Subject: Gantry robot with two foam heads for refrigerator door lines

Hello,

We build foaming lines for refrigerator factories. We need a gantry robot that pours polyurethane foam through two heads into open door moulds. We expect to fit twelve a year, each at a different customer's site. Think of a middle-priced machine: cost matters, but so does a lost shift.

The moulds measure up to 1,800 by 700 mm. Their plates lie 650 mm above the floor, on carriers 1,500 mm wide and nowhere higher than 700 mm, which pass lengthwise through the robot. The heads follow separate paths. If one is stopped, the other must still reach a whole mould. We need 0.9 m/s along and across the line, reached within half a second, with the stream within 5 mm of its taught path. The stream should fall 200 to 300 mm, at any angle from 22 to 30 degrees off plumb. Angle and height change only with a new door model, a few times a year.

Each head mixes two liquids that arrive at 150 bar, and pours at least 400 g/s. Between shots the liquids must circulate through the head, to stay warm. The outlet must clean itself without solvent. Allow 40 kg on each arm for head, valves and filled hoses. A power failure must end the pour by itself. We want an emergency stop at each head and at the operator's station.

The site gives you 5.5 by 3.7 m of floor and 3.5 m of height. Total mass may be 1,500 kg. The concrete can be 10 mm out of level. Everything has to come through a gate 2.5 m square, in pieces no longer than 5.5 m.

We supply the metering plant, hydraulic oil at 150 bar, 380 V three-phase (5 kW for the robot), and the cabinet with controller and drives.

Regards

# The design

**What the pour asks of the axes**

Half a second to 0.9 m/s means 1.8 m/s²; I design for 2. I estimate a bridge at 200 kg and its slide, with hanger and arm, at 122 kg. With the 40 kg counted on top, X moves 362 kg and Y 162 kg. That takes 724 N and 324 N, plus friction and the rotors' own inertia.

The worst static case for the frame is both bridges side by side at mid-span, slides fully forward. Each then puts about 2.3 kN on the front beam.

**Two heads that do not wait for each other**

| Choice | Loses to it | Why |
|---|---|---|
| Two bridges on one pair of rails | One bridge with two slides | Both heads would share one X position, and one fault would stop both |
| Rack and pinion | Ball screws | Each bridge would need its own screw, about 3 m long; one line of rack serves both |
| X drive at the rear end only | A motor at each end | Two more servos and a second rack; the blocks can take the skew |
| Angle and height set by hand | Powered axes | Mass and motors on the slide for a few settings a year |
| L-shaped head, 12 mm chamber into 16 mm outlet | Straight head pouring from the 12 mm bore | At 500 g/s the stream would leave at 4.0 m/s instead of 2.3, and splash |

Each bridge works from 1,720 mm outside the middle. With the other parked there, and 60 mm kept before the buffers touch, it reaches 890 mm past the middle. The outlets sit 105 mm inboard, so each head covers 995 mm on both sides of the middle: 1,990 mm for an 1,800 mm mould.

**A frame that comes through the gate**

The portal bolts together from four columns, two long beams (4,750 mm) and two end beams. Columns stand 4,550 by 2,500 mm apart, which leaves 2,200 mm between the feet for the carriers.

Sway sets the column size. Both bridges accelerating together push each column with 2 × 724 / 4 = 362 N, if the end beams spread it evenly. As a free cantilever 2,105 mm high, a 100 × 100 × 4 tube bends FL³/3EI = 2.4 mm. An 80 mm tube would bend 4.8 mm and use up nearly the whole 5 mm.

The long beams are 140 × 140 × 5. The worst case bends the bare front tube about 5 mm downward, which matters little to a fall of 200 mm or more. A spare seat sits under the middle of each beam.

M16 screws level the feet. The anchor studs leave 12 mm of lift above plate, washer and nut.

**Driving a wide bridge from one end**

| Axis | Needed | Rated | Drive |
|---|---|---|---|
| X | 724 N | 4.8 N·m × 10 × 0.94 / 0.03 m = 1,504 N | 1.5 kW servo, 10:1 |
| Y | 324 N | 2.4 N·m × 10 × 0.94 / 0.03 m = 752 N | 750 W servo, 10:1 |

A module 2 pinion with 30 teeth travels 188.5 mm a turn. At 300 rpm that is 942 mm/s.

With the slide forward, inertia twists the bridge by about 324 × 2.0 + 400 × 1.13 = 1.1 kN·m. The rear blocks stand 415 mm apart and take it as 2.7 kN each, which is modest for size 30 rails. The rear blocks lie against a milled shoulder. The front ones have 1.5 mm of side float until their screws are tightened, so the two rails do not fight.

The slide runs on two size 25 rails 140 mm apart, over the side walls of the 150 × 150 × 5 bridge. A cage around the bridge carries the arm and holds the Y motor inside, behind splash covers.

Limit switches trip 5 mm past the working travel, at both ends of Y and at the outer end of X, with 55 mm left for braking. Optical gap switches slow both bridges once their buffers are 200 mm apart. A runaway bridge brings an estimated 290 J, still to be tested, to two buffers of 220 J each.

**Angle and fall with one hinge**

The 80 × 80 × 4 arm hangs from a pivot 1,790 mm above the floor, with the outlet 1,040 mm along it. An M12 stay sets 20 to 32 degrees, and four cheek bolts clamp it. 40 kg at the outlet, at 32 degrees, bends the arm 0.3 mm.

Swinging toward plumb lowers the outlet, so the head also slides 60 mm each way along the arm, on a jack screw. At 30 degrees and middle height the fall is 239 mm. At 22 degrees, with the head raised 40 mm, it is 213 mm. The outlet also shifts forward, but both settings share 755 mm of the 900 mm Y travel. At 30 degrees the stream also lands about 40 mm further beyond the outlet, which leaves about 715 mm, just enough for a 700 mm mould whose middle runs 1,380 mm behind the front columns' centres.

**Mixing, circulating and wiping**

Two jets meet in the chamber. Pushed forward, the control rod fills the chamber, and its two grooves send each liquid back to its return. Drawn back, it lets them mix. Once it is forward again, a 16 mm cleaning rod wipes the outlet down to its mouth. At 150 bar its piston gives at least 15 × π/4 × (40² − 16²) = 15.8 kN.

Both rods run with 0.008 mm of play in honed bores; that fit is their only seal against the liquids. An open spacer and a drained lantern keep the wetted part of each rod away from the oil seals.

Each 1.6 mm orifice passes about 0.7 × 2.0 mm² × 165 m/s × 1,100 kg/m³ = 250 g/s.

The shot valve springs to "shut". The cleaning valve is detented and stays put, so a power failure cannot drive the cleaning rod across an open chamber.

**Hoses and cables**

Six lines serve each bridge: feed and return for two liquids and oil. They roll through energy chains of 220 and 195 mm radius; the stiffest hose needs 130. Between the chains they run as lagged steel pipes above the bridge. Cables have their own lanes. Each head's stop button has its own two-channel cable to the base connector, and the operator's has four cores in a conduit; all three lie in series on the safety relay.

**Pieces for twelve machines a year**

No casting tool pays at this volume. Plates are laser cut, bars and tubes sawn.

| Pieces | Material | Process and what it asks |
|---|---|---|
| Columns, beams, bridges, posts, arms | mild steel S235 | sawn tube, welded, painted; small screws tap into the wall |
| Feet, flanges, saddles, slide plates, cheeks | mild steel S235 | laser-cut plate; block seats machined after welding |
| Rail pads, rack ledge, rack bars | mild steel S235 | sawn flat, welded, then 0.5 mm ground off as the seat |
| Drive plates | mild steel S235 | laser cut; pilot and holes in one set-up |
| Chain trays | mild steel S235 | 2 mm sheet, laser cut and bent |
| Racks, pinions | steel C45 | toothed, induction hardened, ground |
| Mixing bodies, feed blocks, control cylinders | alloy steel 42CrMo4 | milled; body bores hardened and honed |
| Cleaning cylinders, outlets, pistons, rods | alloy steel 42CrMo4 | turned; outlets and rods hardened and ground |
| Nozzles, needles | stainless steel 420 | turned, hardened, ground |
| Rod glands | phosphor bronze | turned in one chucking |
| Manifolds | aluminium 7075-T6 | milled |
| Pinion guards | PETG | printed |
| Operator and head boxes | steel DC01 | laser cut, bent, corners welded |

Rails, blocks, servos, reducers, valves, chains, hoses, buffers and switches are bought.

**Putting it up, and keeping it running**

1. Anchor and level the columns; bolt on the beams.
2. Fit rails and racks. The X racks are 0.4 mm short at each end, so a gauge rack can set the pitch across their joint.
3. Lower each bridge, complete with its X drive, onto its blocks. Set the mesh with the jack screw.
4. Fit the slide plate, then lift the hanger around the bridge.
5. Hang arm and head; connect pipes, hoses and cables.
6. Test the stops, home the axes, teach the paths.

Each injector comes off the body with its feed block. The Y motor drops into the hanger's floor window to come off its reducer.

**Against the brief**

| Target | Verdict |
|---|---|
| Mould 1,800 × 700, by either head | Met with the other bridge parked at its end: 1,990 × 715 mm; the gap switches slow the head over the last 45 mm of the mould, next to the parked bridge. One that fails elsewhere must be pushed there; the buyer must be asked for a separate brake release in the cabinet |
| Carriers 1,500 wide, 700 high | Met: 2,200 mm between feet; outlet never set below 750 mm |
| 0.9 m/s within 0.5 s | Met: 942 mm/s; 0.45 s at 2 m/s² |
| Within 5 mm of path | To be tested: 2.4 mm column sway, plus about 0.8 mm of bridge bending with the slide forward; tilt from beam sag and twist of bridge and hanger come on top. The drives push on the rear beam: if its two columns took it all, the sway would double. The whole frame must be calculated first, and the columns stiffened if it passes 5 mm |
| Fall 200–300 mm at 22–30° | Met, by resetting the height with the angle |
| 400 g/s | To be tested; 500 estimated |
| Circulation between shots | Met: through the control rod's grooves |
| Cleaning without solvent | Missed after a power failure (see the last trade-off); in normal running, to be tested |
| 40 kg an arm | Met: 216 N·m at 32 degrees stresses the arm 8 MPa, hard braking up to six times that; S235 yields at 235 MPa |
| Power failure ends the pour | Met: the shot valve springs shut while oil pressure lasts, and the needles close as the liquids' pressure falls |
| Three emergency stops | Met: one on each arm, one on the operator box |
| 5.5 × 3.7 × 3.5 m | Met with the operator box's door shut: about 5.0 × 3.3 × 3.1 m. Missed while it swings: 3.77 m deep, so the box must move in or the buyer be asked for 70 mm |
| 1,500 kg | Met by estimate: 1,250 kg |
| Floor 10 mm out | Met: 12 mm |
| Gate, 5.5 m pieces | Met: 4.75 m; a bridge passes endwise, under 1 m wide and high |
| 5 kW | Met: all four axes accelerating at full speed take 2 × (724 + 324) N × 0.9 m/s = 1.9 kW, before losses |
| Middle price | Not costed; quotes are needed before release |
| No lost shift | Not shown: one head can carry on alone, but repair times and a spares list have to be worked out |

Trade-offs I accept, except the last:
- A bridge reaches its inner end only while the other is parked.
- The front end of a bridge trails its drive slightly.
- After a power failure, mix stays in the outlet. Someone must send the cleaning rod down with the valve's hand override while there is still oil pressure, or the foam sets. That override is 3 m above the floor, over the line, where nobody should have to climb in haste: before release, a battery, which must not feed the shot valves, and an oil accumulator must be added to send the rod down once the control rod is forward. The accumulator must be emptied before anyone works on a head. Three things have to be worked out first. One hub feeds the coils of both valves, so their supply must be split, while the controller and its bus stay alive long enough to give the order. Each head takes 20 cm³ of oil to shut and 126 cm³ to wipe; the accumulator's size follows from that and the valves' leakage, and it needs a check valve toward the pump and a valve to empty it. The cabinet and the oil supply are the buyer's, who must agree to what is added there. The model has neither the battery nor the accumulator yet.

design.py (build123d, millimetres) builds the pieces and their assembly, and ends with product, the parts list, where each made piece names the folder of its shop programs. Part 1 of 5:

FILE: design.py
"""Twin-head gantry robot that pours foam into refrigerator door moulds.

x runs along the conveyor, y across it from the front beam, z up. The two bridges are mirror images;
u is measured from the middle of a bridge toward its own end of the portal.
"""

import math
from collections import defaultdict, namedtuple

from build123d import *


UP, DOWN, OUT, IN, BACK, FRONT = (Vector(v) for v in ((0, 0, 1), (0, 0, -1), (1, 0, 0), (-1, 0, 0), (0, 1, 0), (0, -1, 0)))
STANDING = (Align.CENTER, Align.CENTER, Align.MIN)
COARSE = {4: 0.7, 5: 0.8, 6: 1, 8: 1.25, 10: 1.5, 12: 1.75, 16: 2}
CLEAR = {4: 4.5, 5: 5.5, 6: 6.6, 8: 9, 10: 11, 12: 13.5, 16: 18}
Tube = namedtuple("Tube", "w h wall r length")
Slab = namedtuple("Slab", "length width thick")
Holes = namedtuple("Holes", "kind d points way depth through pitch")
Guide = namedtuple("Guide", "length width height pitch screw seat counterbore block_length block_width top gap pattern stride thread")
Motor = namedtuple("Motor", "square flange length pilot pilot_height circle screw shaft shaft_length adapter")
Case = namedtuple("Case", "width height depth")
Groove = namedtuple("Groove", "d start width")


def grid(xs, ys, z=0):
    return [(x, y, z) for x in xs for y in ys]


def both(size, middle=0):
    return (middle - size, middle + size)


def row(count, pitch):
    return [(k - (count - 1) / 2) * pitch for k in range(count)]


def ring(diameter, count, start, z=0):
    turns = [math.radians(start + k * 360 / count) for k in range(count)]
    return [(diameter / 2 * math.cos(t), diameter / 2 * math.sin(t), z) for t in turns]


def drilled(d, points, way, depth, through=True):
    return Holes("drill", d, points, way, depth, through, None)


def tapped(d, points, way, depth, through=True, pitch=None):
    return Holes("tap", d, points, way, depth, through, pitch or COARSE[d])


def reamed(d, points, way, depth, through=True):
    return Holes("ream", d, points, way, depth, through, None)


def sunk(d, points, way, depth):
    return Holes("sink", d, points, way, depth, False, None)


def seat(d, points, way, depth, through=False):
    return Holes("seat", d, points, way, depth, through, None)


def lead_in(d, points, way, depth):
    """A 60 degree cone that narrows to d, for a seal to slide in."""
    return Holes("lead", d, points, way, depth, False, None)


def vent(size):
    """Lets the air out of a tube that is welded shut."""
    return [drilled(4, [(size.w / 2, 0, size.length / 2)], IN, size.wall)]


# ---------------------------------------------------------------- sizes: portal
SPAN, DEPTH, BEAM_TOP = 4550, 2500, 2300
BEAM = Tube(140, 140, 5, 10, 4740)
CAP_THICK, VENT = 5, 6
FOOT, ANCHOR_PITCH, LEVELLING_CIRCLE, LEVELLING_SCREW = Slab(300, 300, 20), 220, 240, 100
ANCHOR_STUD = 50  # what stands above the floor; the 140 that are bonded in the concrete are left undrawn
FOOT_HOLES = [tapped(16, ring(LEVELLING_CIRCLE, 4, 0, FOOT.thick), DOWN, FOOT.thick)]
FLANGE, SEAT_THICK = Slab(200, 140, 15), 20
FLANGE_BOLTS = (both(76), both(44))
BEAM_Z = BEAM_TOP - BEAM.h / 2
COLUMN_TOP = BEAM_TOP - BEAM.h - SEAT_THICK - FLANGE.thick
COLUMN = Tube(100, 100, 4, 8, COLUMN_TOP - FOOT.thick)
END_BEAM = Tube(100, 120, 4, 8, DEPTH - BEAM.w - 2 * (SEAT_THICK + FLANGE.thick))
REAR_FACE, REAR_BACK = both(BEAM.w / 2, DEPTH)
STRAP_THICK, STRAP_FOOT, CONDUIT_STRAP, CABLE_STRAP = 1, 10, Case(23, 23, 16), Case(56, 15, 16)
CONDUIT_SCREWS, CABLE_STRAP_SCREWS = (both(size.width / 2 + STRAP_FOOT) for size in (CONDUIT_STRAP, CABLE_STRAP))
END_STRAPS, REAR_STRAPS, BRIDGE_STRAPS = row(3, 800), (500, 1150, 1800), row(4, 680)
END_BEAM_HOLES = [tapped(4, [(x, END_BEAM.h / 2, END_BEAM.length / 2 + s) for s in END_STRAPS for x in CONDUIT_SCREWS], FRONT, END_BEAM.wall)]
SEAT_HOLES = [tapped(16, grid(*FLANGE_BOLTS, SEAT_THICK), DOWN, SEAT_THICK)]

# ---------------------------------------------------------------- sizes: profile rail guides, ISO 12090 sizes 30 and 25
X_GUIDE = Guide(4360, 28, 26, 80, 8, 14, 14, 97, 60, 42, 6, 40, 40, 10)
Y_GUIDE = Guide(1360, 23, 22, 60, 6, 13, 11, 105, 48, 40, 5.5, 35, 50, 8)
GUIDE_PLAY = 0.03
X_RAIL_SCREWS, Y_RAIL_SCREWS = (row(g.length // g.pitch + 1, g.pitch) for g in (X_GUIDE, Y_GUIDE))
Y_GAUGE, Y_RAIL_MIDDLE, Y_RAIL_OFFSET = 140, 840, 10  # the rails stand over the bridge's side walls
# Beams and bridges are too long for the mill: once welded, stress relieved and straightened, their seats are slideway ground
SEAT_STOCK = 0.5
X_PAD, Y_PAD = (Slab(g.length, 60, 15) for g in (X_GUIDE, Y_GUIDE))
X_DATUM, Y_DATUM = (Slab(g.length, 10, 4) for g in (X_GUIDE, Y_GUIDE))  # the shoulder that a rail is pressed against
BLOCK_SHOULDER, BLOCK_FLOAT = 2.5, 1.5  # blocks on the master rail lie against a milled shoulder, the others find their place
STOP, STOP_SCREWS, STRIKER = Slab(50, 60, 70), both(18), Slab(40, 15, 20)
BUFFER, BUFFER_WIDTH, BUFFER_STUD, BUFFER_Z = 45, 50, 12, 52  # a bridge brings 190 J, or 290 J if its motor runs away, to two of them
# From 900 mm/s a loaded bridge runs 9 mm until the signal arrives and brakes in 42 mm
LIMIT_GAP, BRAKING = 5, 55
RUN_OUT = LIMIT_GAP + BRAKING
X_END, Y_TRAVEL = 1720, 900
X_CONTACT = X_END + RUN_OUT
STOP_SEAT = Slab(70, X_PAD.width, X_PAD.thick)
X_PAD_HOLES = [tapped(8, grid(X_RAIL_SCREWS, [0], X_PAD.thick - SEAT_STOCK), DOWN, X_PAD.thick)]
Y_PAD_HOLES = [tapped(6, grid(Y_RAIL_SCREWS, [Y_RAIL_OFFSET], Y_PAD.thick - SEAT_STOCK), DOWN, Y_PAD.thick)]
STOP_SEAT_HOLES = [tapped(10, grid([0], STOP_SCREWS, STOP_SEAT.thick), DOWN, STOP_SEAT.thick)]
STOP_SINK = 11
STOP_HOLES = [drilled(CLEAR[10], grid([0], STOP_SCREWS, STOP.thick), DOWN, STOP.thick),
              sunk(17.5, grid([0], STOP_SCREWS, STOP.thick), DOWN, STOP_SINK),
              tapped(12, [(STOP.length / 2, 0, BUFFER_Z)], IN, BUFFER_STUD + 4, False)]

# ---------------------------------------------------------------- sizes: drives
MODULE, TEETH, PRESSURE_ANGLE, BACKLASH = 2, 30, 20, 0.1
RATIO, EFFICIENCY, OIL_MPA, POUR_BAR, PAYLOAD = 10, 0.94, (15, 20), 150, 40
PITCH_RADIUS, TOOTH_PITCH = MODULE * TEETH / 2, MODULE * math.pi
RACK, X_RACK_TEETH, Y_RACK_TEETH, TEETH_PER_SCREW = 24, 320, 180, 20
RACK_LINE, RACK_SCREW_LINE = RACK - MODULE, 8
X_RACK_SCREWS, Y_RACK_SCREWS = (row(teeth // TEETH_PER_SCREW, TEETH_PER_SCREW * TOOTH_PITCH) for teeth in (X_RACK_TEETH, Y_RACK_TEETH))
X_RACK_DOWELS, Y_RACK_DOWELS, RACK_DOWEL_LENGTH = both(880), both(440), 36  # reamed with the seat, once the rack runs true to its rail
X_RACK_HOLES, Y_RACK_HOLES = ([drilled(7, grid([RACK_SCREW_LINE], screws, RACK), DOWN, RACK), reamed(6, grid([RACK_SCREW_LINE], dowels, RACK), DOWN, RACK)]
                              for screws, dowels in ((X_RACK_SCREWS, X_RACK_DOWELS), (Y_RACK_SCREWS, Y_RACK_DOWELS)))
X_RACKS = row(2, X_RACK_TEETH * TOOTH_PITCH)
X_RACK_RELIEF = 0.4  # off each end, so that a gauge rack can set the pitch across the joint
# Frame 90 planetary reducer: 80 pilot, 100 bolt circle, 22 shaft with a DIN 6885 key
REDUCER, REDUCER_LENGTH, REDUCER_PILOT, REDUCER_CIRCLE = 90, 84, 80, 100
SHAFT, SHOULDER, SHAFT_END, KEY, KEY_LENGTH, KEY_ROOT, KEYWAY = 22, 12, 49, 6, 28, 7.5, 13.8
SUN, PLANET, GEAR_Z, GEAR_FACE = 7.2, 28.8, -74, 18
CLAMP_HUB, CLAMP_SCREW = 44, (15.5, 5, 22)
PINION_HUB, PINION_HUB_LENGTH, PINION_LENGTH, RACK_OFFSET = 40, 12, 38, 25
RETAINER, RETAINER_THICK = 30, 4
SHAFT_HOLES = [tapped(8, [(0, 0, SHAFT_END)], DOWN, 19, False)]
X_MOTOR = Motor(130, 12, 190, 110, 6, 145, 8, 22, 55, 66)
Y_MOTOR = Motor(80, 8, 140, 70, 3, 90, 6, 19, 35, 46)
DRIVE_PLATE, MESH_HOLE = 12, 11
X_DRIVE_U, X_DRIVE_Y = 165, REAR_FACE - RACK_LINE - PITCH_RADIUS
X_PLATE_NOSE, X_PLATE_NECK, X_PLATE_EARS, X_PLATE_WIDTH, X_PLATE_END = 64, 49, 62, 150, 184
X_PLATE_SCREWS = ((82, 162), both(55))
Y_PLATE, Y_PLATE_SCREWS = Slab(194, 110, DRIVE_PLATE), (both(81), both(38))
Y_RACK_BACK, Y_RACK_TOP, Y_DRIVE_V = 30, 2248, 70
Y_DRIVE_U, Y_DRIVE_Z = Y_RACK_BACK - RACK_LINE - PITCH_RADIUS, Y_RACK_TOP - RACK - RACK_OFFSET
Y_RACK_MIDDLE = Y_RAIL_MIDDLE + Y_DRIVE_V
JACK_LUG, JACK_OFFSET, X_JACK_U = Slab(30, 30, 8), 6, X_DRIVE_U + 66
JACK_HOLES = [tapped(6, [(JACK_OFFSET, 0, JACK_LUG.thick)], DOWN, JACK_LUG.thick)]
GUARD, GUARD_HEIGHT, GUARD_WALL, GUARD_MOUTH, GUARD_SCREWS = 86, 56, 3, 24, ([-53], both(14))
X_PLATE_HOLES = [seat(REDUCER_PILOT, [(0, 0, DRIVE_PLATE)], DOWN, DRIVE_PLATE, True),
                 drilled(CLEAR[6], ring(REDUCER_CIRCLE, 4, 45, DRIVE_PLATE), DOWN, DRIVE_PLATE),
                 tapped(5, grid(*GUARD_SCREWS, DRIVE_PLATE), DOWN, DRIVE_PLATE),
                 tapped(10, grid(*X_PLATE_SCREWS, DRIVE_PLATE), DOWN, DRIVE_PLATE)]
Y_PLATE_HOLES = [*X_PLATE_HOLES[:3],
                 drilled(MESH_HOLE, [(u - Y_DRIVE_U, v, z) for u, v, z in grid(*Y_PLATE_SCREWS, DRIVE_PLATE)], DOWN, DRIVE_PLATE)]

# ---------------------------------------------------------------- sizes: bridge
BRIDGE_X = {-1: -300, 1: 815}
X_RAIL_Z = BEAM_TOP + X_PAD.thick - SEAT_STOCK
SADDLE_Z = X_RAIL_Z + X_GUIDE.top - BLOCK_SHOULDER
SADDLE, SADDLE_MIDDLE, REAR_SADDLE_START = Slab(530, 140, 15), 100, -350
SADDLE_END = SADDLE_MIDDLE + SADDLE.length / 2
X_BLOCKS = (-115, 300)
X_BLOCK_SCREWS = ([u for block in X_BLOCKS for u in both(X_GUIDE.stride / 2, block)], both(X_GUIDE.pattern / 2))
BRIDGE = Tube(150, 150, 5, 14, DEPTH + SADDLE.width - 2 * CAP_THICK)
BRIDGE_Z = SADDLE_Z + SADDLE.thick
BRIDGE_TOP = BRIDGE_Z + BRIDGE.h
CLOSEST = 770  # between the bridges, buffer to buffer; with the buffers squeezed flat the heads are still 58 apart
X_STOP = X_CONTACT + SADDLE_END + BUFFER + STOP.length / 2
# The front buffers lie behind the front beam, and meet at the same moment as the rear ones
BUMPER = Slab(CLOSEST / 2 - BUFFER + BRIDGE.w / 2, 40, 50)
BUMPER_Y, BUMPER_RISE, STOP_BRACKET = 105, 18, Slab(120, 70, 30)
BUMPER_Z = BRIDGE_Z - BUMPER.thick
FRONT_STOP = (X_CONTACT + BRIDGE.w / 2 + BUFFER + STOP.length / 2, BUMPER_Y, BUMPER_Z + BUMPER_RISE - BUFFER_Z)
BUMPER_HOLES = [tapped(12, [(-BUMPER.length / 2, 0, BUMPER_RISE)], OUT, BUFFER_STUD + 4, False)]
STOP_BRACKET_HOLES = [tapped(10, grid([0], STOP_SCREWS, STOP_BRACKET.thick), DOWN, 16, False)]
BUFFER_POST, BUFFER_POST_SWITCH, GAP_SWITCH_U = Slab(60, 100, 20), 38, BUFFER - CLOSEST / 2 - 5
BUFFER_POST_Z = BRIDGE_Z + BUFFER_POST.length / 2
BUFFER_POST_HOLES = [tapped(12, [(0, 0, BUFFER_POST.thick)], DOWN, BUFFER_POST.thick),
                     tapped(12, [(0, BUFFER_POST_SWITCH, BUFFER_POST.thick)], DOWN, BUFFER_POST.thick, pitch=1)]
X_RACK_Z = SADDLE_Z - RACK_OFFSET - RACK
LEDGE = Slab(4080, 16, 30 - SEAT_STOCK)  # it ends behind the roots of the rack's teeth, clear of the pinion
LEDGE_SCREWS, LEDGE_DOWELS = (grid([m + s for m in X_RACKS for s in spots], [LEDGE.width / 2 - RACK_SCREW_LINE], LEDGE.thick) for spots in (X_RACK_SCREWS, X_RACK_DOWELS))
LEDGE_HOLES = [tapped(6, LEDGE_SCREWS, DOWN, 15, False), reamed(5.98, LEDGE_DOWELS, DOWN, LEDGE.thick)]
RACK_BAR, RACK_BAR_U, RACK_BAR_Y = Slab(1920, 20, 15 - SEAT_STOCK), Y_RACK_BACK - RACK_SCREW_LINE, 1295
RACK_BAR_SCREWS, RACK_BAR_DOWELS = (grid([Y_RACK_MIDDLE - RACK_BAR_Y + s for s in spots], [0], RACK_BAR.thick) for spots in (Y_RACK_SCREWS, Y_RACK_DOWELS))
RACK_BAR_HOLES = [tapped(6, RACK_BAR_SCREWS, DOWN, RACK_BAR.thick), reamed(5.98, RACK_BAR_DOWELS, DOWN, RACK_BAR.thick)]
RACK_DROP = BRIDGE_Z - Y_RACK_TOP - RACK_BAR.thick
RACK_RIB, RACK_RIBS = Slab(120, RACK_DROP, 8), row(6, 220)  # they tie the rack to both side walls: 820 N from the pinion bend it 0.03
DROP_POST, DROP_POST_Y = Tube(30, 30, 3, 5, RACK_DROP), 2230
SWITCH_RAIL, SWITCH_RAIL_Z, SWITCH_RAIL_SCREWS = Slab(4080, 40, 6), 2192, row(9, 495)
X_DOG, X_DOG_STEP, X_DOG_SCREWS = Slab(160, 40, 5), 50, (25, 55)
DOG_SETTING = 15  # each way, in a slot
SWITCH_HANGER, SWITCH_HANGER_Y, X_SWITCH_Y = Slab(205, 60, 8), 2384, 2417
X_SWITCHES = [(s, SWITCH_RAIL_Z + s) for s in both(12)]  # the dogs' screw heads pass between them
X_DOG_X = X_END + LIMIT_GAP + X_SWITCHES[0][0] + X_DOG.length / 2 - X_DOG_STEP
SWITCH_RAIL_HOLES = [drilled(CLEAR[5], grid(SWITCH_RAIL_SCREWS, [0], SWITCH_RAIL.thick), DOWN, SWITCH_RAIL.thick),
                     tapped(5, grid([x for s in X_DOG_SCREWS for x in both(X_DOG_X + s)], [0], SWITCH_RAIL.thick), DOWN, SWITCH_RAIL.thick)]
REAR_BEAM_HOLES = [tapped(5, [(BEAM.w / 2, BEAM_Z - SWITCH_RAIL_Z, BEAM.length / 2 + s) for s in SWITCH_RAIL_SCREWS], IN, BEAM.wall),
                   tapped(4, [(x, BEAM.h / 2, BEAM.length / 2 + s) for s in REAR_STRAPS for x in CONDUIT_SCREWS], FRONT, BEAM.wall)]
FRONT_BEAM_HOLES = [drilled(VENT, [(-BEAM.w / 2, 0, BEAM.length / 2)], OUT, BEAM.wall)]
BRIDGE_HOLES = [drilled(VENT, [(BRIDGE.w / 2, 0, 200)], IN, BRIDGE.wall),
                tapped(4, [(x, -BRIDGE.h / 2, BRIDGE.length / 2 + s) for s in BRIDGE_STRAPS for x in CABLE_STRAP_SCREWS], BACK, BRIDGE.wall)]
SWITCH_HANGER_HOLES = [tapped(12, [(z - BRIDGE_Z + SWITCH_HANGER.length / 2, u, SWITCH_HANGER.thick) for u, z in X_SWITCHES], DOWN, SWITCH_HANGER.thick, pitch=1)]
SWITCH_LENGTH = 50
HUB, HUB_SCREWS, HUB_PORTS, HUB_PLUG = Slab(140, 50, 22), both(64), grid(row(5, 24), both(12)), 42
BRIDGE_HUB_U = -175
PORTAL_EARTH, BRIDGE_EARTH, SLIDE_EARTH, LUG_REACH, LUG_BARREL = (30, 2797), (-115, 45), (112, -55), 22, 8

# ---------------------------------------------------------------- sizes: pipes and energy chains
UPRIGHTS, UPRIGHT_POSTS = (100, 2150), both(55)  # the rear one leaves the hoses from the X chain room to bend
UPRIGHT_FOOT, UPRIGHT_PAD, UPRIGHT_SCREWS = Slab(150, 80, 8), Slab(100, 80, 10), (both(20), both(26))
UPRIGHT_POST, UPRIGHT_RUNG = Tube(30, 30, 2, 4, 380), Tube(30, 30, 2, 4, 80)
UPRIGHT_Z = BRIDGE_TOP + UPRIGHT_PAD.thick + UPRIGHT_FOOT.thick
UPRIGHT_HEAD, BULKHEAD = Slab(200, 70, 6), Slab(200, 134, 6)
BULKHEAD_Z = UPRIGHT_Z + UPRIGHT_POST.length + UPRIGHT_HEAD.thick + BULKHEAD.width / 2
UPRIGHT_PAD_HOLES = [tapped(8, grid(*UPRIGHT_SCREWS, UPRIGHT_PAD.thick), DOWN, UPRIGHT_PAD.thick)]
PIPE_PITCH = 68  # room for a 41 spanner between the lock nuts
PIPES = [(u, z) for u in row(3, PIPE_PITCH) for z in row(2, PIPE_PITCH)]
PIPE, PIPE_WALL, LAGGING, LAGGING_BORE, LAGGING_GAP = 20, 2.5, 46, 19.4, 80
# ISO 8434-1 20S bulkhead union, with its 24 degree cone, cutting ring and nuts
UNION_THREAD, UNION_SHANK, UNION_SOCKET, UNION_MOUTH, UNION_CONE, UNION_LENGTH = 30, 44, 10.5, 22.9, 24, 100
RING_NOSE, RING_COLLAR, UNION_NUT, UNION_NUT_THREAD, BULKHEAD_NUT = 4, 3.5, 24, 19, 9
BULKHEAD_FACES = (UPRIGHTS[0] - BULKHEAD.thick / 2, UPRIGHTS[1] + BULKHEAD.thick / 2)
LAGGING_LENGTH = BULKHEAD_FACES[1] - BULKHEAD_FACES[0] - 2 * LAGGING_GAP
PIPE_LENGTH = BULKHEAD_FACES[1] - BULKHEAD_FACES[0] - 2 * (UNION_SHANK - UNION_SOCKET)
CHAIN_WIDTH, CHAIN_HEIGHT, CHAIN_SIDE, CHAIN_PITCH, CHAIN_END, CHAIN_BAR, CHAIN_GLIDER = 220, 56, 15, 100, 70, 5, 1.7
CHAIN_SCREWS = both((CHAIN_WIDTH - CHAIN_SIDE) / 2)
HOSE_LANES = [lane - 11 for lane in row(6, 28)]
CABLE_LANES = [(77, -9), (88, -10), (77, 3), (88, -1), (88, 8), (77, 14), (88, 17)]  # X power and encoder, Y power and encoder, bus, earth, stop
# Hoses with two wire braids, to the sizes of EN 857 2SC: DN12, PTFE lined, 275 bar, bends from R130; DN10, 330 bar, from R90
CHEMICAL_HOSE, OIL_HOSE = 22, 18
TRAY_WIDTH, TRAY_SIDE, TRAY_SHEET, TRAY_SCREWS = 228, 40, 2, both(60)
X_TRAY_LENGTH, X_TRAY_X, X_TRAY_Z, X_CHAIN_Y = 2100, 1200, 2285, 2720
X_TRAY_ARMS = row(3, 1000)
X_RUN_LINKS, X_RUN_START, X_BEND_RADIUS, X_BEND_END, X_CHAIN_END_U = 2, 210, 220, 1995, 165
Y_TRAY_LENGTH, Y_TRAY_Y, Y_CHAIN_U = 1550, 810, 270
Y_TRAY_SCREWS = both(755)
Y_RUN_LINKS, Y_RUN_START, Y_BEND_RADIUS, Y_BEND, Y_CHAIN_END_Y = 4, 220, 195, 1105, 845
X_TRAY_ARM, Y_TRAY_ARM, Y_TRAY_ARM_U = Slab(270, 40, 20), Slab(450, 40, 20), 170
X_TRAY_ARM_Y = REAR_BACK + X_TRAY_ARM.length / 2
X_TRAY_ARM_HOLES = [tapped(6, [(X_CHAIN_Y - X_TRAY_ARM_Y + s, 0, X_TRAY_ARM.thick) for s in TRAY_SCREWS], DOWN, 12, False)]
Y_TRAY_ARM_HOLES = [tapped(6, [(Y_CHAIN_U - Y_TRAY_ARM_U + s, 0, Y_TRAY_ARM.thick) for s in TRAY_SCREWS], DOWN, 12, False)]
X_LOWER, Y_LOWER = (z + TRAY_SHEET + CHAIN_HEIGHT / 2 for z in (X_TRAY_Z, BRIDGE_Z))
X_UPPER, Y_UPPER = X_LOWER + 2 * X_BEND_RADIUS, Y_LOWER + 2 * Y_BEND_RADIUS
MAST, MAST_Y = Tube(40, 40, 3, 5, X_UPPER + CHAIN_HEIGHT / 2 - BRIDGE_Z), 2540
MAST_ARM, MAST_ARM_Y = Slab(330, 70, 10), 2675
PORT, PORT_PITCH, PORT_DEPTH = 14, 1.5, 14.5  # ISO 9974 ports
STUD, ELBOW_OFFSET, ELBOW_REACH, HOSE_END = 12, 24, 50, 48
LONG_ELBOW = 38  # its hexagon reaches through the valve shelf, to where a spanner has room
SLEEVE, SLEEVE_LENGTH = 25, 30
SUPPLY_PLATE = Slab(280, 300, 8)
SUPPLY_Y, SUPPLY_Z = REAR_BACK + SUPPLY_PLATE.width / 2, X_LOWER - ELBOW_OFFSET - 26
SUPPLY_SLEEVES = [(30 + 45 * (k % 2), X_CHAIN_Y + lane) for k, lane in enumerate(HOSE_LANES)]
CONNECTOR, CONNECTOR_AT, CONNECTOR_SCREWS = Slab(94, 44, 66), (72, 2835), both(54)
SUPPLY_HOLES = [tapped(5, grid([x for s in CONNECTOR_SCREWS for x in both(CONNECTOR_AT[0] + s)], [CONNECTOR_AT[1] - SUPPLY_Y], SUPPLY_PLATE.thick), DOWN, SUPPLY_PLATE.thick),
                tapped(6, grid(both(PORTAL_EARTH[0]), [PORTAL_EARTH[1] - SUPPLY_Y], SUPPLY_PLATE.thick), DOWN, SUPPLY_PLATE.thick)]
MAST_ARM_HOLES = [drilled(CLEAR[6], grid([X_CHAIN_Y - MAST_ARM_Y + s for s in CHAIN_SCREWS], [0], MAST_ARM.thick), DOWN, MAST_ARM.thick)]
SADDLE_BLOCK_HOLES = drilled(CLEAR[8], grid(*X_BLOCK_SCREWS, SADDLE.thick), DOWN, SADDLE.thick)
# A saddle serves either bridge, so its tray and earth holes are there on both sides.
FRONT_SADDLE_HOLES = [SADDLE_BLOCK_HOLES._replace(d=MESH_HOLE),  # wide, to take up the gauge of the rails
                      tapped(6, grid([Y_CHAIN_U + s for s in TRAY_SCREWS], both(Y_TRAY_Y + Y_TRAY_SCREWS[0]), SADDLE.thick), DOWN, SADDLE.thick)]
FRONT_BLOCK_SEAT = both(X_GUIDE.block_width / 2 + BLOCK_FLOAT)
REAR_BLOCK_SEAT = (FRONT_BLOCK_SEAT[0], X_GUIDE.block_width / 2)  # one wall is the blocks' shoulder and the other stands clear
X_DRIVE_SCREWS = ([X_DRIVE_U + u for u in X_PLATE_SCREWS[1]], [X_DRIVE_Y - DEPTH + y for y in X_PLATE_SCREWS[0]])
REAR_SADDLE_HOLES = [SADDLE_BLOCK_HOLES, drilled(MESH_HOLE + 2, grid(*X_DRIVE_SCREWS, SADDLE.thick), DOWN, SADDLE.thick),
                     tapped(6, grid(BRIDGE_EARTH[:1], both(BRIDGE_EARTH[1]), SADDLE.thick), DOWN, SADDLE.thick),
                     tapped(4, grid([BRIDGE_HUB_U], HUB_SCREWS, SADDLE.thick), DOWN, SADDLE.thick)]

# ---------------------------------------------------------------- sizes: slide, hanger and arm; v is measured back from the middle of the slide
SLIDE_Y, CAGE, SLIDE_THICK = 990, 280, 15
Y_RAIL_Z = BRIDGE_TOP + Y_PAD.thick - SEAT_STOCK
SLIDE_Z = Y_RAIL_Z + Y_GUIDE.top
SLIDE_TOP = SLIDE_Z - BLOCK_SHOULDER + SLIDE_THICK
SLIDE_NOTCH, SLIDE_NOTCH_V = 74, 80  # the buffers strike at the floor of a notch between the blocks
SLIDE_SHOULDER_U = (Y_GAUGE - Y_GUIDE.block_width) / 2
SLIDE_SEATS = [(-CAGE / 2 - 1, BLOCK_FLOAT - SLIDE_SHOULDER_U), (SLIDE_SHOULDER_U, CAGE / 2 + 1)]
Y_STOP = Y_TRAVEL / 2 + RUN_OUT + SLIDE_NOTCH_V + BUFFER + STOP.length / 2
Y_RANGE = both(Y_TRAVEL / 2 + RUN_OUT, Y_RAIL_MIDDLE - SLIDE_Y)
Y_BLOCKS = both(87)
Y_BLOCK_SCREWS = tuple([s for m in middles for s in both(pitch / 2, m)] for middles, pitch in ((both(Y_GAUGE / 2), Y_GUIDE.pattern), (Y_BLOCKS, Y_GUIDE.stride)))
Y_SWITCHES = [(20, -45), (-20, 45), (20, 45)]  # front limit, home, rear limit
Y_DOG, Y_DOG_SLOT, Y_DOG_SCREWS, DOG_SEAT, Y_HOME = Slab(100, 40, 5), -10, both(15), Slab(50, 20, 25), 450
Y_LIMITS = both(Y_TRAVEL / 2 + LIMIT_GAP, Y_RAIL_MIDDLE)
Y_DOGS = [(u, trip + v + side * Y_DOG.length / 2) for (u, v), trip, side in zip(Y_SWITCHES, (Y_LIMITS[0], Y_HOME, Y_LIMITS[1]), (-1, -1, 1))]
DOG_SEAT_HOLES = [tapped(5, grid(Y_DOG_SCREWS, [0], DOG_SEAT.thick), DOWN, 10, False)]
Y_DOG_Z = BRIDGE_TOP + DOG_SEAT.thick
Y_SWITCH_Z = Y_DOG_Z + Y_DOG.thick + 2
CAGE_Z, CAGE_FLOOR = 1890, 10
TOP_BAR = Slab(CAGE, 40, 20)
CAGE_POST = Tube(40, 40, 4, 8, SLIDE_Z - TOP_BAR.thick - CAGE_Z - CAGE_FLOOR)
CAGE_SIDE = (CAGE - CAGE_POST.w) / 2
CAGE_SCREWS, CAGE_DOWEL = row(3, CAGE_SIDE), 60
WINDOW_PLATE, WINDOW, WINDOW_RISE = Slab(210, CAGE - 2 * CAGE_POST.w, 5), 118, 8
SKIRT, SKIRT_SCREWS = Slab(210, 270, 2), (both(80), both(CAGE_SIDE))
HOSE_GUIDE, HOSE_GUIDE_WINDOW, HOSE_GUIDE_Z = Slab(76, 104, 10), (56, 84), 2400
HOSE_GUIDE_V = (CAGE + HOSE_GUIDE.width) / 2
HOSE_CLAMP, HOSE_CLAMP_BORES, HOSE_CLAMP_Z, CLAMP_PAD = Slab(67, 30, 37), both(18), 2175, Slab(30, 20, 10)  # DIN 3015-3, group 3
HOSE_CLAMP_V = CAGE / 2 + CLAMP_PAD.thick + HOSE_CLAMP.thick / 2
CLAMP_PAD_HOLES = [tapped(8, [(0, 0, CLAMP_PAD.thick)], DOWN, CLAMP_PAD.thick)]
DRIVE_LEDGE, DRIVE_LEDGE_V = Slab(150, 30, 15), 60
SHELF_POST_U, SHELF_POST_Y, SHELF_THICK = 108, 815, 10
SHELF_Z = Y_UPPER + CHAIN_HEIGHT / 2
SHELF_POST = Tube(40, 40, 3, 5, SHELF_Z - SLIDE_TOP)
SHELF_OUTLINE = [(78, 785), (235, 585), (395, 585), (395, 880), (150, 880), (150, 845), (78, 845)]
SHELF_SLEEVES = [(Y_CHAIN_U + lane, 815 - 28 * k) for k, lane in enumerate(HOSE_LANES[:4])]
SHELF_HOLES = [drilled(CLEAR[6], grid([Y_CHAIN_U + s for s in CHAIN_SCREWS], [Y_CHAIN_END_Y], SHELF_THICK), DOWN, SHELF_THICK)]
SLIDE_FIXTURE = grid([0], both(40), SLIDE_THICK)  # it is screwed down by these while its seats are milled
SLIDE_HOLES = [drilled(CLEAR[6], grid(*Y_BLOCK_SCREWS, SLIDE_THICK) + SLIDE_FIXTURE, DOWN, SLIDE_THICK),
               drilled(CLEAR[12], grid(both(CAGE_SIDE), CAGE_SCREWS, SLIDE_THICK), DOWN, SLIDE_THICK),
               reamed(10, grid(both(CAGE_SIDE), [CAGE_DOWEL], SLIDE_THICK), DOWN, SLIDE_THICK),
               tapped(12, [(u, v, SLIDE_THICK) for u, v in Y_SWITCHES], DOWN, SLIDE_THICK, pitch=1),
               tapped(6, [(*SLIDE_EARTH, SLIDE_THICK)], DOWN, SLIDE_THICK),
               tapped(4, grid(HUB_SCREWS, [0], SLIDE_THICK), DOWN, SLIDE_THICK)]
TOP_BAR_HOLES = [tapped(12, grid(CAGE_SCREWS, [0], TOP_BAR.thick), DOWN, TOP_BAR.thick),
                 reamed(9.98, [(CAGE_DOWEL, 0, TOP_BAR.thick)], DOWN, TOP_BAR.thick)]
CORNER_POST_HOLES = [tapped(4, [(CAGE_POST.w / 2, 0, SKIRT.length / 2 + s) for s in SKIRT_SCREWS[0]], IN, CAGE_POST.wall)]
DRIVE_LEDGE_U = CAGE / 2 - CAGE_POST.w - DRIVE_LEDGE.width / 2
DRIVE_LEDGE_HOLES = [tapped(8, grid([Y_DRIVE_V - DRIVE_LEDGE_V + v for v in Y_PLATE_SCREWS[1]], [DRIVE_LEDGE_U - Y_PLATE_SCREWS[0][1]], DRIVE_LEDGE.thick), DOWN, DRIVE_LEDGE.thick)]
NECK_FLANGE, NECK_BOLTS, NECK_WINDOW = Slab(210, 270, 12), (both(88), both(60)), (80, 190)
FLOOR_WINDOW = (126, 224)  # the Y motor drops into it to come off its reducer
NECK_Z = CAGE_Z - NECK_FLANGE.thick
CHEEK, CHEEK_FRONT = Slab(210, 180, 15), -130
CAGE_FLOOR_HOLES = [tapped(10, grid(*NECK_BOLTS, CAGE_FLOOR), DOWN, CAGE_FLOOR)]
TONGUE_THICK, TONGUE_WIDTHS, TONGUE_LEVELS, TONGUE_SCREWS = 10, (154, 86), (1830, 1708, 1590), (1810, 1738)
PIVOT_Z, ARM_SLANT, ARM_TOP = 1790, 32, 50
ARM = Tube(80, 80, 4, 8, 950)
ARM_END = ARM_TOP - ARM.length
ARM_PAD, ARM_PAD_AT, ARM_CLAMP_RADIUS = Slab(120, 56, 15), -35, 70
ARM_BOLTS = (0, -ARM_CLAMP_RADIUS)  # the pivot, and the clamp bolt in its slot
ARM_TILT = 12  # the stay lets the arm this far toward plumb, which brings the outlet 195 forward
ARM_SHIM = 1  # nominal: the shims are picked to suit the welded neck
CHEEK_U = ARM.w / 2 + ARM_PAD.thick + ARM_SHIM
ARM_PAD_BOLTS = [s - ARM_PAD_AT for s in ARM_BOLTS]
ARM_PAD_HOLES = [tapped(12, grid(ARM_PAD_BOLTS, [0], ARM_PAD.thick), DOWN, ARM_PAD.thick)]
CHEEK_HOLES = [drilled(12.2, [(0, 0, CHEEK.thick)], DOWN, CHEEK.thick),
               tapped(8, [(CHEEK_FRONT, z - PIVOT_Z, CHEEK.thick / 2) for z in TONGUE_SCREWS], OUT, 18, False)]
STAY_LUG, STAY_AT, STAY_RISE, STAY_LENGTH, STAY_EYE = Slab(50, 40, 15), -152, 34, 180, 14
STAY_PIN, STAY_HOLE, STAY_TURNS = 15, 12.3, 21  # the eye swings as far before as behind the pivot, so the stay keeps level over the whole tilt
STAY_Z = PIVOT_Z + STAY_AT * math.cos(math.radians(ARM_SLANT)) - (ARM.h / 2 + STAY_RISE) * math.sin(math.radians(ARM_SLANT))
STAY_V = -STAY_AT * math.sin(math.radians(ARM_SLANT)) - (ARM.h / 2 + STAY_RISE) * math.cos(math.radians(ARM_SLANT))
STAY_LUG_HOLES = [tapped(10, [(STAY_RISE - STAY_LUG.length / 2, 0, STAY_LUG.thick)], DOWN, STAY_LUG.thick)]
WING, BRACKET, BRACKET_AT = Slab(330, 150, 10), Slab(220, 150, 15), -765
WING_AT, WING_SLOT = ARM_END + WING.length / 2, CLEAR[8]
HEIGHT_TRAVEL, CLAMP_BOLTS = 60, (both(30, WING_AT), both(58))  # 60 along the arm is 50 in height
HEAD_AT = -945
# The head hangs on a jack screw behind it, which carries it while the clamp bolts are slack
LIFT_LUG, LIFT_LUG_AT, LIFT_BLOCK, LIFT_BLOCK_AT = Slab(45, 30, 15), -590, Slab(30, 30, 15), -680
LIFT_V, LIFT_PLAY = 60, 0.2
WING_FACE = ARM.w / 2 + WING.thick
LIFT_U = WING_FACE + BRACKET.thick + LIFT_BLOCK.length / 2
LIFT_LUG_HOLES = [drilled(10.5, [(LIFT_U - WING_FACE - LIFT_LUG.length / 2, 0, LIFT_LUG.thick)], DOWN, LIFT_LUG.thick)]
LIFT_BLOCK_HOLES = [tapped(10, [(0, 0, LIFT_BLOCK.thick)], DOWN, LIFT_BLOCK.thick)]

# ---------------------------------------------------------------- sizes: mixing head; z along the outlet, x along the chamber
HEAD, HEAD_CORNERS, HEAD_WAIST, TIE_SCREWS = 80, 98, 60, both(29)
HEAD_U = WING_FACE + BRACKET.thick + HEAD / 2
BODY_HALF, BODY_END = 25, 108
OUTLET, CHAMBER, PLAY = 16, 12, 0.04
ROD_PLAY = 0.008  # the hardened rods are ground to suit the hardened and honed bores, and seal by this fit
SPIGOT_PLAY, GLAND_PLAY, PISTON_PLAY = 0.02, 0.1, 0.3  # only the body guides a rod; the pistons run on guide rings
CLEANING_BORE, CLEANING_STROKE, CONTROL_BORE, CONTROL_STROKE = 40, 100, 32, 25
CLEANING_MOUTH, CONTROL_MOUTH, MOUTH_DEPTH = 42, 34, 20  # each cylinder is wider as far as its first port, so that no seal meets the port's edge
SPIGOT, SPIGOT_HEIGHT = 30, 3
SPIGOT_RELIEF = 0.2  # a spigot only centres, and its flange bears
OUTLET_LENGTH, OUTLET_TUBE, OUTLET_FLANGE, OUTLET_FLANGE_THICK, OUTLET_CIRCLE = 70, 26, 54, 12, 42
# Spacer and lantern are open to the air and as long as the strokes: no wetted part of a rod reaches an oil seal.
SPACER_LENGTH, SPACER_FLANGE, SPACER_BORE, SPACER_WINDOW = CLEANING_STROKE, 14, 24, 18  # filled with plasticiser up to its window
LANTERN, LANTERN_X, DRAIN, DRAIN_X = 22, 77, 14, 88
GLAND_FLANGE, GLAND_FLANGE_THICK, GLAND_SPIGOT = 48, 5, 12
CYLINDER_LENGTH, CYLINDER_FLANGE = 162, 32
CYLINDER_Z = BODY_HALF + SPACER_LENGTH
CYLINDER_PORTS = [(-13, CYLINDER_FLANGE / 2), (13, CYLINDER_LENGTH - CYLINDER_FLANGE / 2)]
MOUNT_SCREWS = [(y, z) for y in both(12) for _, z in CYLINDER_PORTS]
PISTON_LENGTH, PISTON_BOSS, PISTON_SOCKET, PISTON_SINK = 30, 26, 8, 9.5
SEAL_THICK, ROD_LEAD = 1, 3  # a gland goes onto its rod from the tail, over a cone this long
CLEANING_ROD = OUTLET_LENGTH + BODY_HALF + CYLINDER_Z + GLAND_SPIGOT + PISTON_SOCKET
COVER_THICK, COVER_BOSS, COVER_HEIGHT = 16, 36, 32
CORE_LAND, CORE_THREAD, CORE_NECK, CORE_LEVELS = 24, 20, 18, (-20, 11.5, 50, 64)
KNOB, KNOB_HEIGHT = 44, 14
CORE_PITCH, SWITCH_TAP, SWITCH_THREAD, SWITCH_NOSE, SWITCH_PLUG = 1.5, 14, 12, 10, 20
ANGLED_PLUG, ANGLED_PLUG_AT, ANGLED_PLUG_REACH = 10, 19, 24
CONTROL_BLOCK, CONTROL_TOP, CONTROL_LENGTH, CONTROL_SCREWS = 50, 36, 97, both(18)
CONTROL_NOSE, CONTROL_NOSE_LENGTH, CONTROL_FLANGE, CONTROL_FLANGE_THICK = 26, 4, 38, 3
CONTROL_PISTON, CONTROL_BOSS, GUIDE_PIN_OFFSET, GUIDE_PIN_REACH = 36, 14, 9, 30
CONTROL_TAIL, CONTROL_SOCKET, CONTROL_SINK, CROSS_PIN_AT, CROSS_PIN_LENGTH = 10, 15, 5, 10, 24
CONTROL_DEPTH = GLAND_SPIGOT + CONTROL_PISTON + CONTROL_STROKE
CONTROL_PORTS, CONTROL_SWITCH_Z = (GLAND_SPIGOT + 2.5, CONTROL_DEPTH - 3), 8
CONTROL_TIP = OUTLET / 2 + 0.1  # ground last, to suit the measured body, gland and piston
CONTROL_PISTON_X = BODY_END + GLAND_SPIGOT
CHAMBER_START, CONTROL_ROD_END = 5, CONTROL_PISTON_X + CONTROL_SOCKET
FEED_X, RETURN_X, GROOVE_WIDTH, GROOVE_DEPTH = 15, 40, 5, 2.5
BLOCK_X, BLOCK_THICK, BLOCK_SINK, BLOCK_SCREWS = (-8, 64), 60, 6.5, [(x, z) for x in (0, 56) for z in both(16)]
BLOCK_PORTS = [(FEED_X, 22), (RETURN_X, 47)]  # staggered, so that a 19 spanner swings on each
NOZZLE, NOZZLE_SEAT, NOZZLE_LENGTH, NOZZLE_HEAD, NOZZLE_HEAD_LENGTH = 14, 31, 40, 16, 7
NOZZLE_BORE, NOZZLE_FLOOR, ORIFICE = 10.5, 3, 1.6  # 250 g/s each at 150 bar, fully open
NEEDLE, NEEDLE_STEM, NEEDLE_STEM_LENGTH, NEEDLE_TIP, NEEDLE_LIFT = 8, 6, 22, 1, 1
NEEDLE_GUIDE = (28, 42)
NEEDLE_Y = HEAD / 2 - NOZZLE_SEAT + NOZZLE_FLOOR - (ORIFICE - NEEDLE_TIP) / 2
NEEDLE_SHOULDER = HEAD / 2 + NEEDLE_GUIDE[0] - NEEDLE_LIFT - NEEDLE_Y  # wider than its guide: the liquid can't drive the needle out
NEEDLE_LENGTH = NEEDLE_SHOULDER + NEEDLE_STEM_LENGTH
SPRING_SEAT, SPRING_SEAT_THICK, SPRING_PIN, SPRING_PIN_LENGTH = 14.2, 2, 8, 5
# 89 N/mm: the needle lifts at 120 bar and has opened the orifice at 145 bar; a turn of the pressure screw is 34 bar.
SPRING, SPRING_WIRE, SPRING_COILS, SPRING_FITTED, SPRING_FREE = 14, 2.8, 5, 25, 28.5
PRESSURE_THREAD, PRESSURE_PITCH, PRESSURE_SHANK, PRESSURE_LENGTH, PRESSURE_FLATS = 20, 1, 24, 32, 22
PRESSURE_BORE, PRESSURE_DEPTH, PRESSURE_NUT = 14.5, 28, 6
# Piston seals in ISO 7425-1 grooves, rod seals in ISO 5597 grooves, guide rings in ISO 10766 grooves
CLEANING_SEAL, CLEANING_GUIDE, CLEANING_ROD_SEAL, CLEANING_SCRAPER = Groove(32.5, 21, 3.2), Groove(36.9, 13, 4), Groove(24, 4, 5), Groove(22, -3.5, 3.6)
CONTROL_SEAL, CONTROL_GUIDE, CONTROL_ROD_SEAL, CONTROL_SCRAPER = Groove(24.5, 25, 3.2), Groove(28.9, 17, 4), Groove(20, 4, 5), Groove(18, -2.5, 3.6)
GLAND_GROOVE, CONTROL_GLAND_GROOVE, COVER_GROOVE, CORE_GROOVE = Groove(37, 4, 4), Groove(30, 6, 3), Groove(35, -8, 4), Groove(20, 3, 3)
NOZZLE_GROOVE, NEEDLE_GROOVE = Groove(13.6, 36, 2), Groove(3.5, NEEDLE_SHOULDER + 7, 2)
FACE_SEAL_DEPTH = 1.5
BODY_BORES = [reamed(OUTLET, [(0, 0, BODY_HALF)], DOWN, 2 * BODY_HALF),
              reamed(CHAMBER, [(LANTERN_X, 0, 0)], IN, LANTERN_X - CHAMBER_START),
              seat(SPIGOT, [(0, 0, BODY_HALF)], DOWN, SPIGOT_HEIGHT + SPIGOT_RELIEF),
              seat(SPIGOT, [(0, 0, -BODY_HALF)], UP, SPIGOT_HEIGHT + SPIGOT_RELIEF)]
BODY_HOLES = [drilled(CLEAR[8], grid(TIE_SCREWS, TIE_SCREWS, BODY_HALF), DOWN, 2 * BODY_HALF),
              tapped(5, ring(OUTLET_CIRCLE, 3, 60, -BODY_HALF), UP, 10, False),
              sunk(LANTERN, [(BODY_END, 0, 0)], IN, BODY_END - LANTERN_X),
              drilled(DRAIN, [(DRAIN_X, 0, -BODY_HALF)], UP, 2 * BODY_HALF),
              seat(CONTROL_NOSE, [(BODY_END, 0, 0)], IN, CONTROL_NOSE_LENGTH + SPIGOT_RELIEF),
              tapped(6, [(BODY_END, y, z) for y in CONTROL_SCREWS for z in CONTROL_SCREWS], IN, 15, False)]
for y, way in ((HEAD / 2, FRONT), (-HEAD / 2, BACK)):
    BODY_HOLES += [seat(NOZZLE, [(FEED_X, y, 0)], way, NOZZLE_SEAT),
                   drilled(4.5, [(FEED_X, y, 0), (RETURN_X, y, 0)], way, HEAD / 2 - 3, False),
                   tapped(6, [(x, y, z) for x, z in BLOCK_SCREWS], way, 14, False)]
OUTLET_HOLES = [drilled(CLEAR[5], ring(OUTLET_CIRCLE, 3, 60), DOWN, OUTLET_FLANGE_THICK)]
SPACER_HOLES = [drilled(CLEAR[8], grid(TIE_SCREWS, TIE_SCREWS, SPACER_LENGTH), DOWN, SPACER_FLANGE),
                drilled(CLEAR[8], grid(TIE_SCREWS, TIE_SCREWS), UP, SPACER_FLANGE),
                drilled(SPACER_WINDOW, [(0, HEAD_WAIST / 2, SPACER_LENGTH / 2)], FRONT, HEAD_WAIST)]
CYLINDER_HOLES = [tapped(8, grid(TIE_SCREWS, TIE_SCREWS, CYLINDER_LENGTH), DOWN, 18, False),
                  tapped(8, grid(TIE_SCREWS, TIE_SCREWS), UP, 18, False),
                  tapped(PORT, [(HEAD / 2, y, z) for y, z in CYLINDER_PORTS], IN, PORT_DEPTH, False, PORT_PITCH),
                  drilled(6, [(HEAD / 2, y, z) for y, z in CYLINDER_PORTS], IN, 30),
                  tapped(8, [(-HEAD / 2, y, z) for y, z in MOUNT_SCREWS], OUT, 12, False)]
COVER_HOLES = [drilled(CLEAR[8], grid(TIE_SCREWS, TIE_SCREWS), UP, COVER_THICK)]
KNOB_HOLES = [tapped(5, [(KNOB / 2, 0, KNOB_HEIGHT / 2)], IN, (KNOB - CORE_NECK) / 2 + 1),
              *(drilled(6, [tuple(-way * (KNOB / 2) + UP * (KNOB_HEIGHT / 2))], way, 8, False) for way in (OUT, BACK, FRONT))]
CLEANING_ROD_HOLES = [tapped(8, [(0, 0, CLEANING_ROD)], DOWN, 20, False)]
CONTROL_ROD_HOLES = [reamed(4, [(0, CONTROL_TAIL / 2, CONTROL_PISTON_X + CROSS_PIN_AT)], FRONT, CONTROL_TAIL)]
CONTROL_PISTON_HOLES = [drilled(4.2, [(GUIDE_PIN_OFFSET, 0, CONTROL_PISTON)], DOWN, GUIDE_PIN_REACH + 1, False),
                        reamed(3.98, [(0, PISTON_BOSS / 2, CROSS_PIN_AT)], FRONT, PISTON_BOSS)]
CONTROL_BARREL = seat(CONTROL_BORE, [(0, 0, 0)], OUT, CONTROL_DEPTH)
CONTROL_HOLES = [seat(CONTROL_MOUTH, [(0, 0, 0)], OUT, MOUTH_DEPTH),
                 lead_in(CONTROL_MOUTH, [(CONTROL_FLANGE_THICK, 0, 0)], OUT, 1.5), lead_in(CONTROL_BORE, [(MOUTH_DEPTH, 0, 0)], OUT, 1.5),
                 sunk(CONTROL_FLANGE + 0.5, [(0, 0, 0)], OUT, CONTROL_FLANGE_THICK),
                 drilled(CLEAR[6], [(0, y, z) for y in CONTROL_SCREWS for z in CONTROL_SCREWS], OUT, CONTROL_LENGTH / 2),
                 drilled(CLEAR[6], [(CONTROL_LENGTH, y, z) for y in CONTROL_SCREWS for z in CONTROL_SCREWS], IN, CONTROL_LENGTH / 2),
                 tapped(12, [(CONTROL_LENGTH, 0, CONTROL_SWITCH_Z)], IN, SWITCH_TAP, False, 1),
                 reamed(SWITCH_NOSE, [(CONTROL_LENGTH, 0, CONTROL_SWITCH_Z)], IN, CONTROL_LENGTH - CONTROL_DEPTH),
                 tapped(6, [(CONTROL_LENGTH, 0, -GUIDE_PIN_OFFSET)], IN, 9, False),
                 reamed(4.03, [(CONTROL_LENGTH, 0, -GUIDE_PIN_OFFSET)], IN, CONTROL_LENGTH - CONTROL_DEPTH),
                 tapped(PORT, grid(CONTROL_PORTS, [0], CONTROL_TOP), DOWN, PORT_DEPTH, False, PORT_PITCH),
                 drilled(5, grid(CONTROL_PORTS, [0], CONTROL_TOP), DOWN, 21)]
BRACKET_SINK = 9
BRACKET_SCREWS = [(HEAD_AT + CYLINDER_Z + z - BRACKET_AT, y, BRACKET.thick) for y, z in MOUNT_SCREWS]
BRACKET_HOLES = [drilled(CLEAR[8], BRACKET_SCREWS, DOWN, BRACKET.thick), sunk(15, BRACKET_SCREWS, DOWN, BRACKET_SINK),
                 tapped(8, grid([s - BRACKET_AT for s in CLAMP_BOLTS[0]], CLAMP_BOLTS[1], BRACKET.thick), DOWN, BRACKET.thick)]

def feed_block_holes(side):
    """Injector bore, feed and return of the block on the body's +y or -y side; y is measured from the joint."""
    out, far, (guide, guide_end) = BACK * side, BLOCK_THICK * side, NEEDLE_GUIDE
    feed, back, ports = [(FEED_X, 0, 0)], [(RETURN_X, 0, 0)], [(x, y * side, BODY_HALF) for x, y in BLOCK_PORTS]
    return [seat(NOZZLE_HEAD, feed, out, NOZZLE_LENGTH - NOZZLE_SEAT), lead_in(NOZZLE_HEAD, [(FEED_X, FACE_SEAL_DEPTH * side, 0)], out, 1),
            sunk(NOZZLE_BORE, feed, out, guide), reamed(NEEDLE_STEM, feed, out, guide_end + 1), lead_in(NEEDLE_STEM, [(FEED_X, guide * side, 0)], out, 0.9),
            drilled(6, back, out, BLOCK_PORTS[1][1], False), sunk(22, feed, out, FACE_SEAL_DEPTH), sunk(10, back, out, FACE_SEAL_DEPTH),
            drilled(CLEAR[6], [(x, 0, z) for x, z in BLOCK_SCREWS], out, BLOCK_THICK - BLOCK_SINK),
            sunk(11, [(x, far, z) for x, z in BLOCK_SCREWS], -out, BLOCK_SINK),
            sunk(PRESSURE_THREAD - PRESSURE_PITCH, [(FEED_X, far, 0)], -out, BLOCK_THICK - guide_end),
            tapped(PRESSURE_THREAD, [(FEED_X, far, 0)], -out, 16, False, PRESSURE_PITCH),
            tapped(PORT, ports, DOWN, PORT_DEPTH, False, PORT_PITCH), drilled(7, ports[:1], DOWN, BODY_HALF, False),
            drilled(7, ports[1:], DOWN, BODY_HALF + 4, False)]


# ---------------------------------------------------------------- sizes: valve manifold, two ISO 4401 size 03 faces
MANIFOLD_U, MANIFOLD_Y, MANIFOLD_WIDTH, MANIFOLD_FRONT, MANIFOLD_BACK, MANIFOLD_HEIGHT = 315, 660, 150, -60, 40, 130
MANIFOLD_Z = SHELF_Z + SHELF_THICK
VALVES, VALVE, VALVE_SCREW_SEAT = both(45), Slab(46, 70, 48), 42
VALVE_SCREWS = [(-15.5, -21.5), (15.5, -21.5), (-16.25, 19), (16.25, 19)]
VALVE_PT, VALVE_AB, VALVE_PLUG = 10.4, 8.75, (63, 85)
P_GALLERY, T_GALLERY, A_LEVEL, B_LEVEL = (-40, 100), (-22, 78), 80, 108
OIL_INLETS = [(Y_CHAIN_U + lane - MANIFOLD_U, gallery[0]) for lane, gallery in zip(HOSE_LANES[4:], (P_GALLERY, T_GALLERY))]
MANIFOLD_SCREWS = (both(60), (-45, 20))
MANIFOLD_OUTLETS = [(u, MANIFOLD_BACK, z) for u in VALVES for z in (A_LEVEL, B_LEVEL)]
MANIFOLD_PLUGS = []
MANIFOLD_HOLES = [tapped(5, [(u + du, y, MANIFOLD_HEIGHT) for u in VALVES for du, y in VALVE_SCREWS], DOWN, 10, False),
                  tapped(8, grid(*MANIFOLD_SCREWS), UP, 20, False),
                  tapped(PORT, MANIFOLD_OUTLETS, FRONT, PORT_DEPTH, False, PORT_PITCH)]
for side, level in ((-1, A_LEVEL), (1, B_LEVEL)):
    MANIFOLD_HOLES += [drilled(7, grid(VALVES, [side * VALVE_AB], MANIFOLD_HEIGHT), DOWN, MANIFOLD_HEIGHT - level + 5, False),
                       drilled(6, grid(VALVES, [MANIFOLD_BACK], level), FRONT, MANIFOLD_BACK - side * VALVE_AB, False)]
for side, (y, level), (inlet, _) in zip((1, -1), (P_GALLERY, T_GALLERY), OIL_INLETS):
    drops, end = [u + side * VALVE_PT for u in VALVES], [(side * MANIFOLD_WIDTH / 2, y, level)]
    MANIFOLD_PLUGS += [(grid(drops, [MANIFOLD_FRONT], level), FRONT), (end, OUT * side)]
    MANIFOLD_HOLES += [drilled(7, grid(drops, [0], MANIFOLD_HEIGHT), DOWN, MANIFOLD_HEIGHT - level + 5, False),
                       tapped(PORT, grid(drops, [MANIFOLD_FRONT], level), BACK, PORT_DEPTH, False, PORT_PITCH),
                       drilled(6.5, grid(drops, [MANIFOLD_FRONT], level), BACK, -MANIFOLD_FRONT, False),
                       drilled(PORT - PORT_PITCH, end, IN * side, MANIFOLD_WIDTH / 2 + VALVES[1], False),
                       tapped(PORT, end, IN * side, PORT_DEPTH, False, PORT_PITCH),
                       drilled(11, [(inlet, y, 0)], UP, level, False),
                       tapped(PORT, [(inlet, y, 0)], UP, PORT_DEPTH, False, PORT_PITCH)]

# ---------------------------------------------------------------- sizes: operator box and head boxes
SHEET, BEND_RADIUS, CASE_PLAY, DOOR_PLAY, TAPPING_PILOT = 1.5, 2, 0.2, 0.5, 3.2
WELD_GAP, GASKET_WIDTH, GASKET, GASKET_SQUEEZED = 0.1, 8, 6, 4
SCREEN_DEPTH, DEVICE_DEPTH, TERMINALS, IO_MODULE = 45, 40, Slab(80, 50, 48), Slab(50, 90, 70)
PANEL, PANEL_DEPTH, PANEL_AT, PANEL_TURN = Case(500, 550, 24), 180, (2335, -140, 1535), 25
PANEL_BACK = Case(PANEL.width - 2 * (SHEET + DOOR_PLAY), PANEL.height - 2 * (SHEET + DOOR_PLAY), PANEL_DEPTH - SHEET - GASKET_SQUEEZED)
PANEL_SCREWS, PANEL_SCREW_Z, CLINCH_HOLE = both(200), 165, 5.4
HINGE, HINGE_KNUCKLE, HINGE_PIN, HINGE_LEAF, HINGES = Slab(60, 18, 10), 20, 5, 3, both(190)  # on the far side
HINGE_X, HINGE_Z = (PANEL.width + HINGE.thick) / 2, PANEL_DEPTH - PANEL.depth
SCREEN, SCREEN_CUTOUT, SCREEN_RISE, SCREEN_STUDS = (345, 240), (315, 210), 35, (both(165), both(90))
BUTTON_HOLE = 22.5  # IEC 60947-5-1
LAMPS, BUTTONS = grid(row(3, 68), [225]), grid(row(3, 68), [-200])
SERVICE_PORTS, SERVICE_PORT_Z = (72, -25), 85
PANEL_GLAND, PANEL_GLAND_Z, LARGE_GLAND = -180, 100, 32
PANEL_MOUNT, PANEL_MOUNT_SCREWS, WEDGE_THICK, WEDGE_LEVELS = Slab(200, 300, 8), (both(75), both(130)), 8, both(90)
DIN_RAIL, DIN_RAIL_Y, DIN_RAIL_SCREWS = Slab(300, 35, 7.5), -40, both(85)  # IEC 60715
TERMINALS_X, IO_MODULE_X = -35, 45
PANEL_MOUNT_HOLES = [tapped(8, grid(*PANEL_MOUNT_SCREWS, PANEL_MOUNT.thick), DOWN, PANEL_MOUNT.thick),
                     tapped(5, grid(DIN_RAIL_SCREWS, [DIN_RAIL_Y], PANEL_MOUNT.thick), DOWN, PANEL_MOUNT.thick)]
HEAD_BOX, HEAD_BOX_DEPTH, HEAD_BOX_AT = Case(110, 210, 20), 62, -795
HEAD_BOX_BACK = Case(HEAD_BOX.width - 2 * (SHEET + CASE_PLAY), HEAD_BOX.height - 2 * (SHEET + CASE_PLAY), HEAD_BOX_DEPTH - SHEET - GASKET_SQUEEZED)
HEAD_BOX_SCREWS, HEAD_BOX_SCREW_Z, HEAD_BOX_BUTTONS, HEAD_BOX_GLANDS, HEAD_BOX_GLAND_Z = both(80), 49, row(3, 50), both(20), 26
STRIP, STRIP_X, STRIP_FOOT, STRIP_SCREWS, STRIP_WAYS = Slab(130, 13, 16), 43, 3, both(58), row(6, 16)
ARM_HOLES = [tapped(4, [(ARM.w / 2, 0, HEAD_BOX_AT - ARM_END + s) for s in HEAD_BOX_SCREWS], IN, ARM.wall)]


# ---------------------------------------------------------------- features shared by the pieces
def boss(d, length, points=((0, 0, 0),), way=UP, mode=Mode.ADD):
    with Locations(*(Plane(p, z_dir=way) for p in points)):
        Cylinder(d / 2, length, align=STANDING, mode=mode)


def bore(d, length, points=((0, 0, 0),), way=UP):
    boss(d, length, points, way, Mode.SUBTRACT)
